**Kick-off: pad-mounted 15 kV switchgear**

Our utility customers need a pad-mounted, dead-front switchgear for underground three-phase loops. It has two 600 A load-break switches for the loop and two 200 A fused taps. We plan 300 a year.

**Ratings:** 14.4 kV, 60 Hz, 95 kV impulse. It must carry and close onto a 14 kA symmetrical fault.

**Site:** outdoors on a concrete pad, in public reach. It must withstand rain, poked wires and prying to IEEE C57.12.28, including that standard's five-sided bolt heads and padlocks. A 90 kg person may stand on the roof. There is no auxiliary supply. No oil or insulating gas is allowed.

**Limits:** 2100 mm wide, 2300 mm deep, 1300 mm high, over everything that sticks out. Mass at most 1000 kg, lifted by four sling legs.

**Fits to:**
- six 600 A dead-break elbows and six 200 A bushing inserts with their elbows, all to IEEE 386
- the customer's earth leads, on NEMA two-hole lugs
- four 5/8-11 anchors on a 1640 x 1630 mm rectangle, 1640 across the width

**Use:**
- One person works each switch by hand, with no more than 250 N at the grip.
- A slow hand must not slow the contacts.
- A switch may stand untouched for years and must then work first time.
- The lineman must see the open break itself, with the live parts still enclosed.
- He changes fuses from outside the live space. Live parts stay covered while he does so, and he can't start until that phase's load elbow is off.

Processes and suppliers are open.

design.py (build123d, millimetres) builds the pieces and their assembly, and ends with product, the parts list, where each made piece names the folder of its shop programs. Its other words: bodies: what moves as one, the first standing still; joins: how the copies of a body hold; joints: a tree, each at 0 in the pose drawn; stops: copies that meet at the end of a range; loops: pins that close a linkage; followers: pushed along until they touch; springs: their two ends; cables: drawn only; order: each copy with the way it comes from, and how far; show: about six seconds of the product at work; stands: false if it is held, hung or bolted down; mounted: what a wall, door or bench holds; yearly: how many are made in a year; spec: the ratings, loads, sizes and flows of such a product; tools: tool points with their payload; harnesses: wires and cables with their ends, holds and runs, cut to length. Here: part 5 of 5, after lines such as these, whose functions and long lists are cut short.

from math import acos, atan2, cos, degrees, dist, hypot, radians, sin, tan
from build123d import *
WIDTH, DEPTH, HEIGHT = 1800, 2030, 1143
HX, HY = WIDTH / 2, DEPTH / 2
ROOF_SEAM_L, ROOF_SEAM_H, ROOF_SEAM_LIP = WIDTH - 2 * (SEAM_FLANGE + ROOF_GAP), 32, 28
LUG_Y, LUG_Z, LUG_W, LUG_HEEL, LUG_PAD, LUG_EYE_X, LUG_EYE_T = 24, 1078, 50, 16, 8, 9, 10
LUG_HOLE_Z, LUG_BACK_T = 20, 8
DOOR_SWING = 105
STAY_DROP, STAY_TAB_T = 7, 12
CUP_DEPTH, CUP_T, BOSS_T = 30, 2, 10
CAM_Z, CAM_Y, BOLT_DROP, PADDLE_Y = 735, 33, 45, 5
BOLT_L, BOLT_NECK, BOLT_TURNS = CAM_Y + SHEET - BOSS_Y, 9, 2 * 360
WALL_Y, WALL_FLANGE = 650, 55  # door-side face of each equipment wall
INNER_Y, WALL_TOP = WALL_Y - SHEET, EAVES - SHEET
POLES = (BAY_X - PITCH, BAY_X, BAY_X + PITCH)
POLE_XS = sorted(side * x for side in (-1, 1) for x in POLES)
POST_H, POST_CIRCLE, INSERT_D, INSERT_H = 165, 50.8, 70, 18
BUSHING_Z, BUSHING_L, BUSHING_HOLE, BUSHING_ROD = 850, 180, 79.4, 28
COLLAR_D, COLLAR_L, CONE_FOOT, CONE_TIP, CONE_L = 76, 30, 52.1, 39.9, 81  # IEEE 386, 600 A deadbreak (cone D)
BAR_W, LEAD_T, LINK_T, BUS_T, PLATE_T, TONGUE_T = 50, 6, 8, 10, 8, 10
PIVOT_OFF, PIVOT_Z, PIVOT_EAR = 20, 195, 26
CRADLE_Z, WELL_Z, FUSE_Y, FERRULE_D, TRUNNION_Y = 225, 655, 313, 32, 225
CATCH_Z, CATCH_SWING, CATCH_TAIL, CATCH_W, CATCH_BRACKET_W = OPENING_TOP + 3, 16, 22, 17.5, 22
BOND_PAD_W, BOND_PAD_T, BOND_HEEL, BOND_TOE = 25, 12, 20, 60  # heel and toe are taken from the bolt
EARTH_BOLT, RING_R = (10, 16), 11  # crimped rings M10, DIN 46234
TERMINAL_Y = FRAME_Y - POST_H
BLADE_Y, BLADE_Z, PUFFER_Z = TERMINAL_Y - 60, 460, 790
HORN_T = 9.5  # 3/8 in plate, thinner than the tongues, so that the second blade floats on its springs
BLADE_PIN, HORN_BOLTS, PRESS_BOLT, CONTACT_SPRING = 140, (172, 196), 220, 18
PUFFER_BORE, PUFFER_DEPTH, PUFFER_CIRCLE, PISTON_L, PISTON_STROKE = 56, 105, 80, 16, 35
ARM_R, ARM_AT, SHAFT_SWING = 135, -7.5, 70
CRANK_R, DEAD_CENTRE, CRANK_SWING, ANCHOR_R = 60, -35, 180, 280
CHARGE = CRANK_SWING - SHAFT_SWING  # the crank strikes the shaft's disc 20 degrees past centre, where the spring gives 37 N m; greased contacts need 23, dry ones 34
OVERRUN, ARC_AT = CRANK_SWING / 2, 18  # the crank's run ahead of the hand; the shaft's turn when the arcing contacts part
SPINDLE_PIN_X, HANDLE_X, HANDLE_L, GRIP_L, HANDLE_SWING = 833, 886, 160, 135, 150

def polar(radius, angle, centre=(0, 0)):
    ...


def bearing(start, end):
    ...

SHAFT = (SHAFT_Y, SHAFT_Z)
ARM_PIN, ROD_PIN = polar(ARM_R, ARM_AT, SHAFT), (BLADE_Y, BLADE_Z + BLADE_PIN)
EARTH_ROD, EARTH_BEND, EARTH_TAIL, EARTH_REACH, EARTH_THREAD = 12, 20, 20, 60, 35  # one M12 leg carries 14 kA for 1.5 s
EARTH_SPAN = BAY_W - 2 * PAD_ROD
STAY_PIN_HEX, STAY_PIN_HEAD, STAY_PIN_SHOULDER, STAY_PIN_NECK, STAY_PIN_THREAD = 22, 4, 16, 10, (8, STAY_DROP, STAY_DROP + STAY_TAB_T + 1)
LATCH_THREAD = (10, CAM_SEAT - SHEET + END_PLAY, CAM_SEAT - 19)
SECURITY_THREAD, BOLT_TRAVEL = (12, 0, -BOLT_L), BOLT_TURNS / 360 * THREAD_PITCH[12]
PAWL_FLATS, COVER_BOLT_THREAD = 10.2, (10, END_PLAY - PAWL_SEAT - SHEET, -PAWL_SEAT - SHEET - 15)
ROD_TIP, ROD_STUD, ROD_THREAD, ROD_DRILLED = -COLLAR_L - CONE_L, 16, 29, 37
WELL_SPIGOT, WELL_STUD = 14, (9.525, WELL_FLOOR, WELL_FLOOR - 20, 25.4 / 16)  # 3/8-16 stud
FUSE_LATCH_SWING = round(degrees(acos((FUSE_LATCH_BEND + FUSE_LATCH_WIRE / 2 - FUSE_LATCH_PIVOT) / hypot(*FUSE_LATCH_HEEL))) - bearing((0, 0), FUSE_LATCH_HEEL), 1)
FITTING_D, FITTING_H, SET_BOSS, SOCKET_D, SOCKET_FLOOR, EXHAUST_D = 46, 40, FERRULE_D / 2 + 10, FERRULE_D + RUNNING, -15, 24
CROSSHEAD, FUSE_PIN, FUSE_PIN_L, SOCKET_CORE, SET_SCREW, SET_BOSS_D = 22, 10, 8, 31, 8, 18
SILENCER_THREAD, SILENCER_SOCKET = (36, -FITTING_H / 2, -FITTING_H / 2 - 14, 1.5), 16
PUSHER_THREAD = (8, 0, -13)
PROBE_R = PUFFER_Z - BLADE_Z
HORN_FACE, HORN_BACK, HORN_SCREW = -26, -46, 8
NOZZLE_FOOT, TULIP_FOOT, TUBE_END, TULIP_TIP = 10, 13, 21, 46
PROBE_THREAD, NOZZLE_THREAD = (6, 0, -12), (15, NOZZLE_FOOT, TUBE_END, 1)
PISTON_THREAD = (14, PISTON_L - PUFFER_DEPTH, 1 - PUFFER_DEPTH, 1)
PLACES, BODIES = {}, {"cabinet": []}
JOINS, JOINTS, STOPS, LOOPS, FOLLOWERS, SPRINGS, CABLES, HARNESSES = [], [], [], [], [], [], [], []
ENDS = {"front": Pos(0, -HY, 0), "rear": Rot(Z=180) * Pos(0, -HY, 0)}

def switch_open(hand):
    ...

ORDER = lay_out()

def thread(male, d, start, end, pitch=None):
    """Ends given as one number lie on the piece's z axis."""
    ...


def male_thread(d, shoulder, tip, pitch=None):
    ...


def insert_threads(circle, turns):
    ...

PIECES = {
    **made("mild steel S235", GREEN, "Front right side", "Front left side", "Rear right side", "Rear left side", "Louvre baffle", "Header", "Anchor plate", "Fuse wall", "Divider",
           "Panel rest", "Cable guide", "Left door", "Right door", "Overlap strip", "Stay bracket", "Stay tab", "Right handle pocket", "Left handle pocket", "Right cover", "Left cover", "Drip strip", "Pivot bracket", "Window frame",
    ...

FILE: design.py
THREADS = {
    "Post insert": insert_threads(POST_CIRCLE, (0, 90, 180, 270)),
    "Well terminal": insert_threads(POST_CIRCLE, (0, 90, 180, 270)),
    "Puffer insert": insert_threads(PUFFER_CIRCLE, (90, 270)),
    "Bushing rod": [thread(False, ROD_STUD, ROD_TIP, ROD_TIP + ROD_THREAD), thread(False, ROD_STUD, BUSHING_L, BUSHING_L - ROD_THREAD)],
    "Well rod": [male_thread(*WELL_STUD)],
    "Earth rod": [thread(True, EARTH_ROD, (x, EARTH_TAIL, 0), (x, EARTH_TAIL - EARTH_THREAD, 0)) for x in (-EARTH_SPAN / 2, EARTH_SPAN / 2)],
    "Bond pad": [thread(False, EARTH_BOLT[0], BOND_PAD_T, 0)],
    "Stay pin": [male_thread(*STAY_PIN_THREAD)],
    "Stay tab": [thread(False, STAY_PIN_THREAD[0], 0, STAY_TAB_T)],
    "Shutter rod": [male_thread(*PUSHER_THREAD)],
    "Latch boss": [thread(False, 12, (0, 0, -BOLT_DROP), (0, BOSS_T, -BOLT_DROP))],
    "Latch shaft": [male_thread(*LATCH_THREAD)],
    "Security bolt": [male_thread(*SECURITY_THREAD)],
    "Cover bolt": [male_thread(*COVER_BOLT_THREAD)],
    "Lower fuse fitting": [thread(False, SET_SCREW, (SET_BOSS, 0, 0), (FERRULE_D / 2, 0, 0)), male_thread(*SILENCER_THREAD)],
    "Upper fuse fitting": [thread(False, SET_SCREW, (SET_BOSS, 0, 0), (FERRULE_D / 2, 0, 0))],
    "Arcing horn": [thread(False, PROBE_THREAD[0], (0, HORN_FACE, PROBE_R), (0, HORN_BACK, PROBE_R)),
                    *[thread(False, HORN_SCREW, (-TONGUE_T / 2, 0, z), (HORN_T - TONGUE_T / 2, 0, z)) for z in HORN_BOLTS]],
    "Arcing probe": [male_thread(*PROBE_THREAD)],
    "Tulip tube": [male_thread(*end) for end in (PISTON_THREAD, NOZZLE_THREAD)],
    "Nozzle": [thread(False, *NOZZLE_THREAD)],
    "Puffer piston": [thread(False, *PISTON_THREAD)],
}
PIECES.update({piece: {**PIECES[piece], "threads": threads} for piece, threads in THREADS.items()})
PIECES["Tulip"]["flexible"] = PIECES["Fuse latch"]["flexible"] = True


def drawing_the_pistons(turn):
    """The right switch so many degrees open, with its probes still in their tulips."""
    pivot, pin = (BLADE_Y, BLADE_Z), polar(ARM_R, ARM_AT - turn, SHAFT)
    reach = dist(pivot, pin)
    lean = bearing(pivot, pin) + degrees(acos((BLADE_PIN ** 2 + reach ** 2 - dist(ARM_PIN, ROD_PIN) ** 2) / (2 * BLADE_PIN * reach))) - 90
    return {"right crank": CHARGE, "right switch": turn, "right lost motion": CHARGE - OVERRUN + turn, **{f"puffer {n}": round(PROBE_R * sin(radians(lean)), 1) for n in (1, 2, 3)}}


def at_both_ends(joint, value):
    return {f"{end} {joint}": value for end in ENDS}


SHOW = [
    {"move": {"right cover latch": 90, **at_both_ends("paddle", 90)}, "seconds": 0.4},
    {"move": {"right cover": 130, **at_both_ends("security bolt", BOLT_TURNS)}, "seconds": 0.5},
    {"move": {"right handle": 90, **at_both_ends("latch", 90)}, "seconds": 0.5},
    {"move": {"right grip": 180, **at_both_ends("right door", DOOR_SWING)}, "seconds": 0.8},
    {"move": {"right handle": HANDLE_SWING, **at_both_ends("left door", DOOR_SWING)}, "seconds": 0.8},
    {"move": {"right crank": CRANK_SWING / 2, "right switch": 0}, "seconds": 0.8},
    {"move": {"right crank": CHARGE, "right switch": 0, "right lost motion": CHARGE - OVERRUN}, "seconds": 0.1, "steady": True},
    *[{"move": drawing_the_pistons(turn), "seconds": 0.1, "steady": True} for turn in (ARC_AT / 2, ARC_AT)],
    {"move": {"right crank": CHARGE, "right switch": SHAFT_SWING, "right lost motion": OVERRUN, **{f"puffer {n}": 0 for n in (1, 2, 3)}}, "seconds": 0.1, "steady": True},
    {"move": {f"bail {n}": 90 for n in (1, 2, 3)}, "seconds": 0.5},
    {"move": {f"release latch {n}": CATCH_SWING for n in (1, 2, 3)}, "seconds": 0.3},
    {"move": {f"fuse panel {n}": 90 for n in (1, 2, 3)}, "seconds": 1.6},
    {"move": {f"fuse latch {n}": FUSE_LATCH_SWING for n in (1, 2, 3)}, "seconds": 0.2},
    {"move": {"fuse 2": 60}, "seconds": 0.6},
]

MATES = [
    ["Bushing-1", "cone D", [POLE_XS[0], INNER_Y + COLLAR_L, BUSHING_Z], [0, 1, 0]],
    ["Bushing-4", "cone D", [POLE_XS[3], INNER_Y + COLLAR_L, BUSHING_Z], [0, 1, 0]],
    ["Bushing well-1", "bushing well", [POLE_XS[0], -WALL_Y, PIVOT_Z + WELL_Z], [0, 1, 0]],
    ["Earth pad-1", "NEMA pad 2"],
    ["Lead-1", "bar end 50"],
    ["Link-1", "bar end 50"],
]

product = {
    "name": "Pad-mounted 15 kV switchgear",
    "yearly": 300,
    "pieces": PIECES,
    "bodies": BODIES,
    "joins": JOINS,
    "joints": JOINTS,
    "stops": STOPS,
    "loops": LOOPS,
    "followers": FOLLOWERS,
    "springs": SPRINGS,
    # Supply: 14.4 kV, three phases, 600 A, from two source cables whose elbows plug onto the six bushings; cables and elbows are the user's.
    # Each pole: bushing rod, lead, jaw, blades, hinge, link, bus; from the link a 200 A tap runs by clip, tap rod, cradle, fuse and clip to its well.
    # Nothing is motor-driven and there is no control circuit. The user's earth is bolted to the earth pads, and his cable screens are clamped to the earth rods.
    # The only wires bond the six fuse panels and the four doors to the welded shell; they carry no current in service.
    # Roof, floor and switch frames are earthed by their bolts, on seats that are left bare.
    "harnesses": HARNESSES,
    "cables": CABLES,  # the handles' lanyards
    "order": ORDER,
    "show": SHOW,
    "stands": False,
    "mounted": [f"Anchor plate-{n}" for n in (1, 2, 3, 4)],
    "spec": {
        "size": [1876, 2058, HEIGHT],
        "grams": 840000,
        "volts": 14400, "amps": 600, "hz": 60, "ka": 14, "bil_kv": 95, "watts_lost": 450, "cooling": "AN", "ip": 24,
        "mates": MATES,
        "swap": {"pull": [0, 1, 0], "grip": "Upper fuse fitting-2", "release": "release latch 2", "live": False, "tools": True},
        # The puffer sweeps 86 cm3 in 16 ms and reaches 0.2 bar in cold air; its passage is rated higher, as the arc chokes the nozzle.
        "flows": [{"of": "air", "bar": 0.3, "in": [POLES[0], TERMINAL_Y + PUFFER_DEPTH - 4, PUFFER_Z], "out": [POLES[0], TERMINAL_Y - TULIP_TIP - 10, PUFFER_Z], "open": switch_open("right"), "bore": 7}],
        "loads": [
            {"on": "Roof-1", "newtons": 900, "way": [0, 0, -1], "at": [0, -ROOF_SEAM_LIP, HEIGHT]},  # a man on the seam
            {"on": "Lifting lug-1", "newtons": 2400, "way": [0, 0, 1], "at": [HX + LUG_HOLE_Z, LUG_Y + LUG_EYE_X - HY, LUG_Z]},  # one of four sling legs
            {"joint": "front latch", "newton_metres": 10},
        ],
    },
}
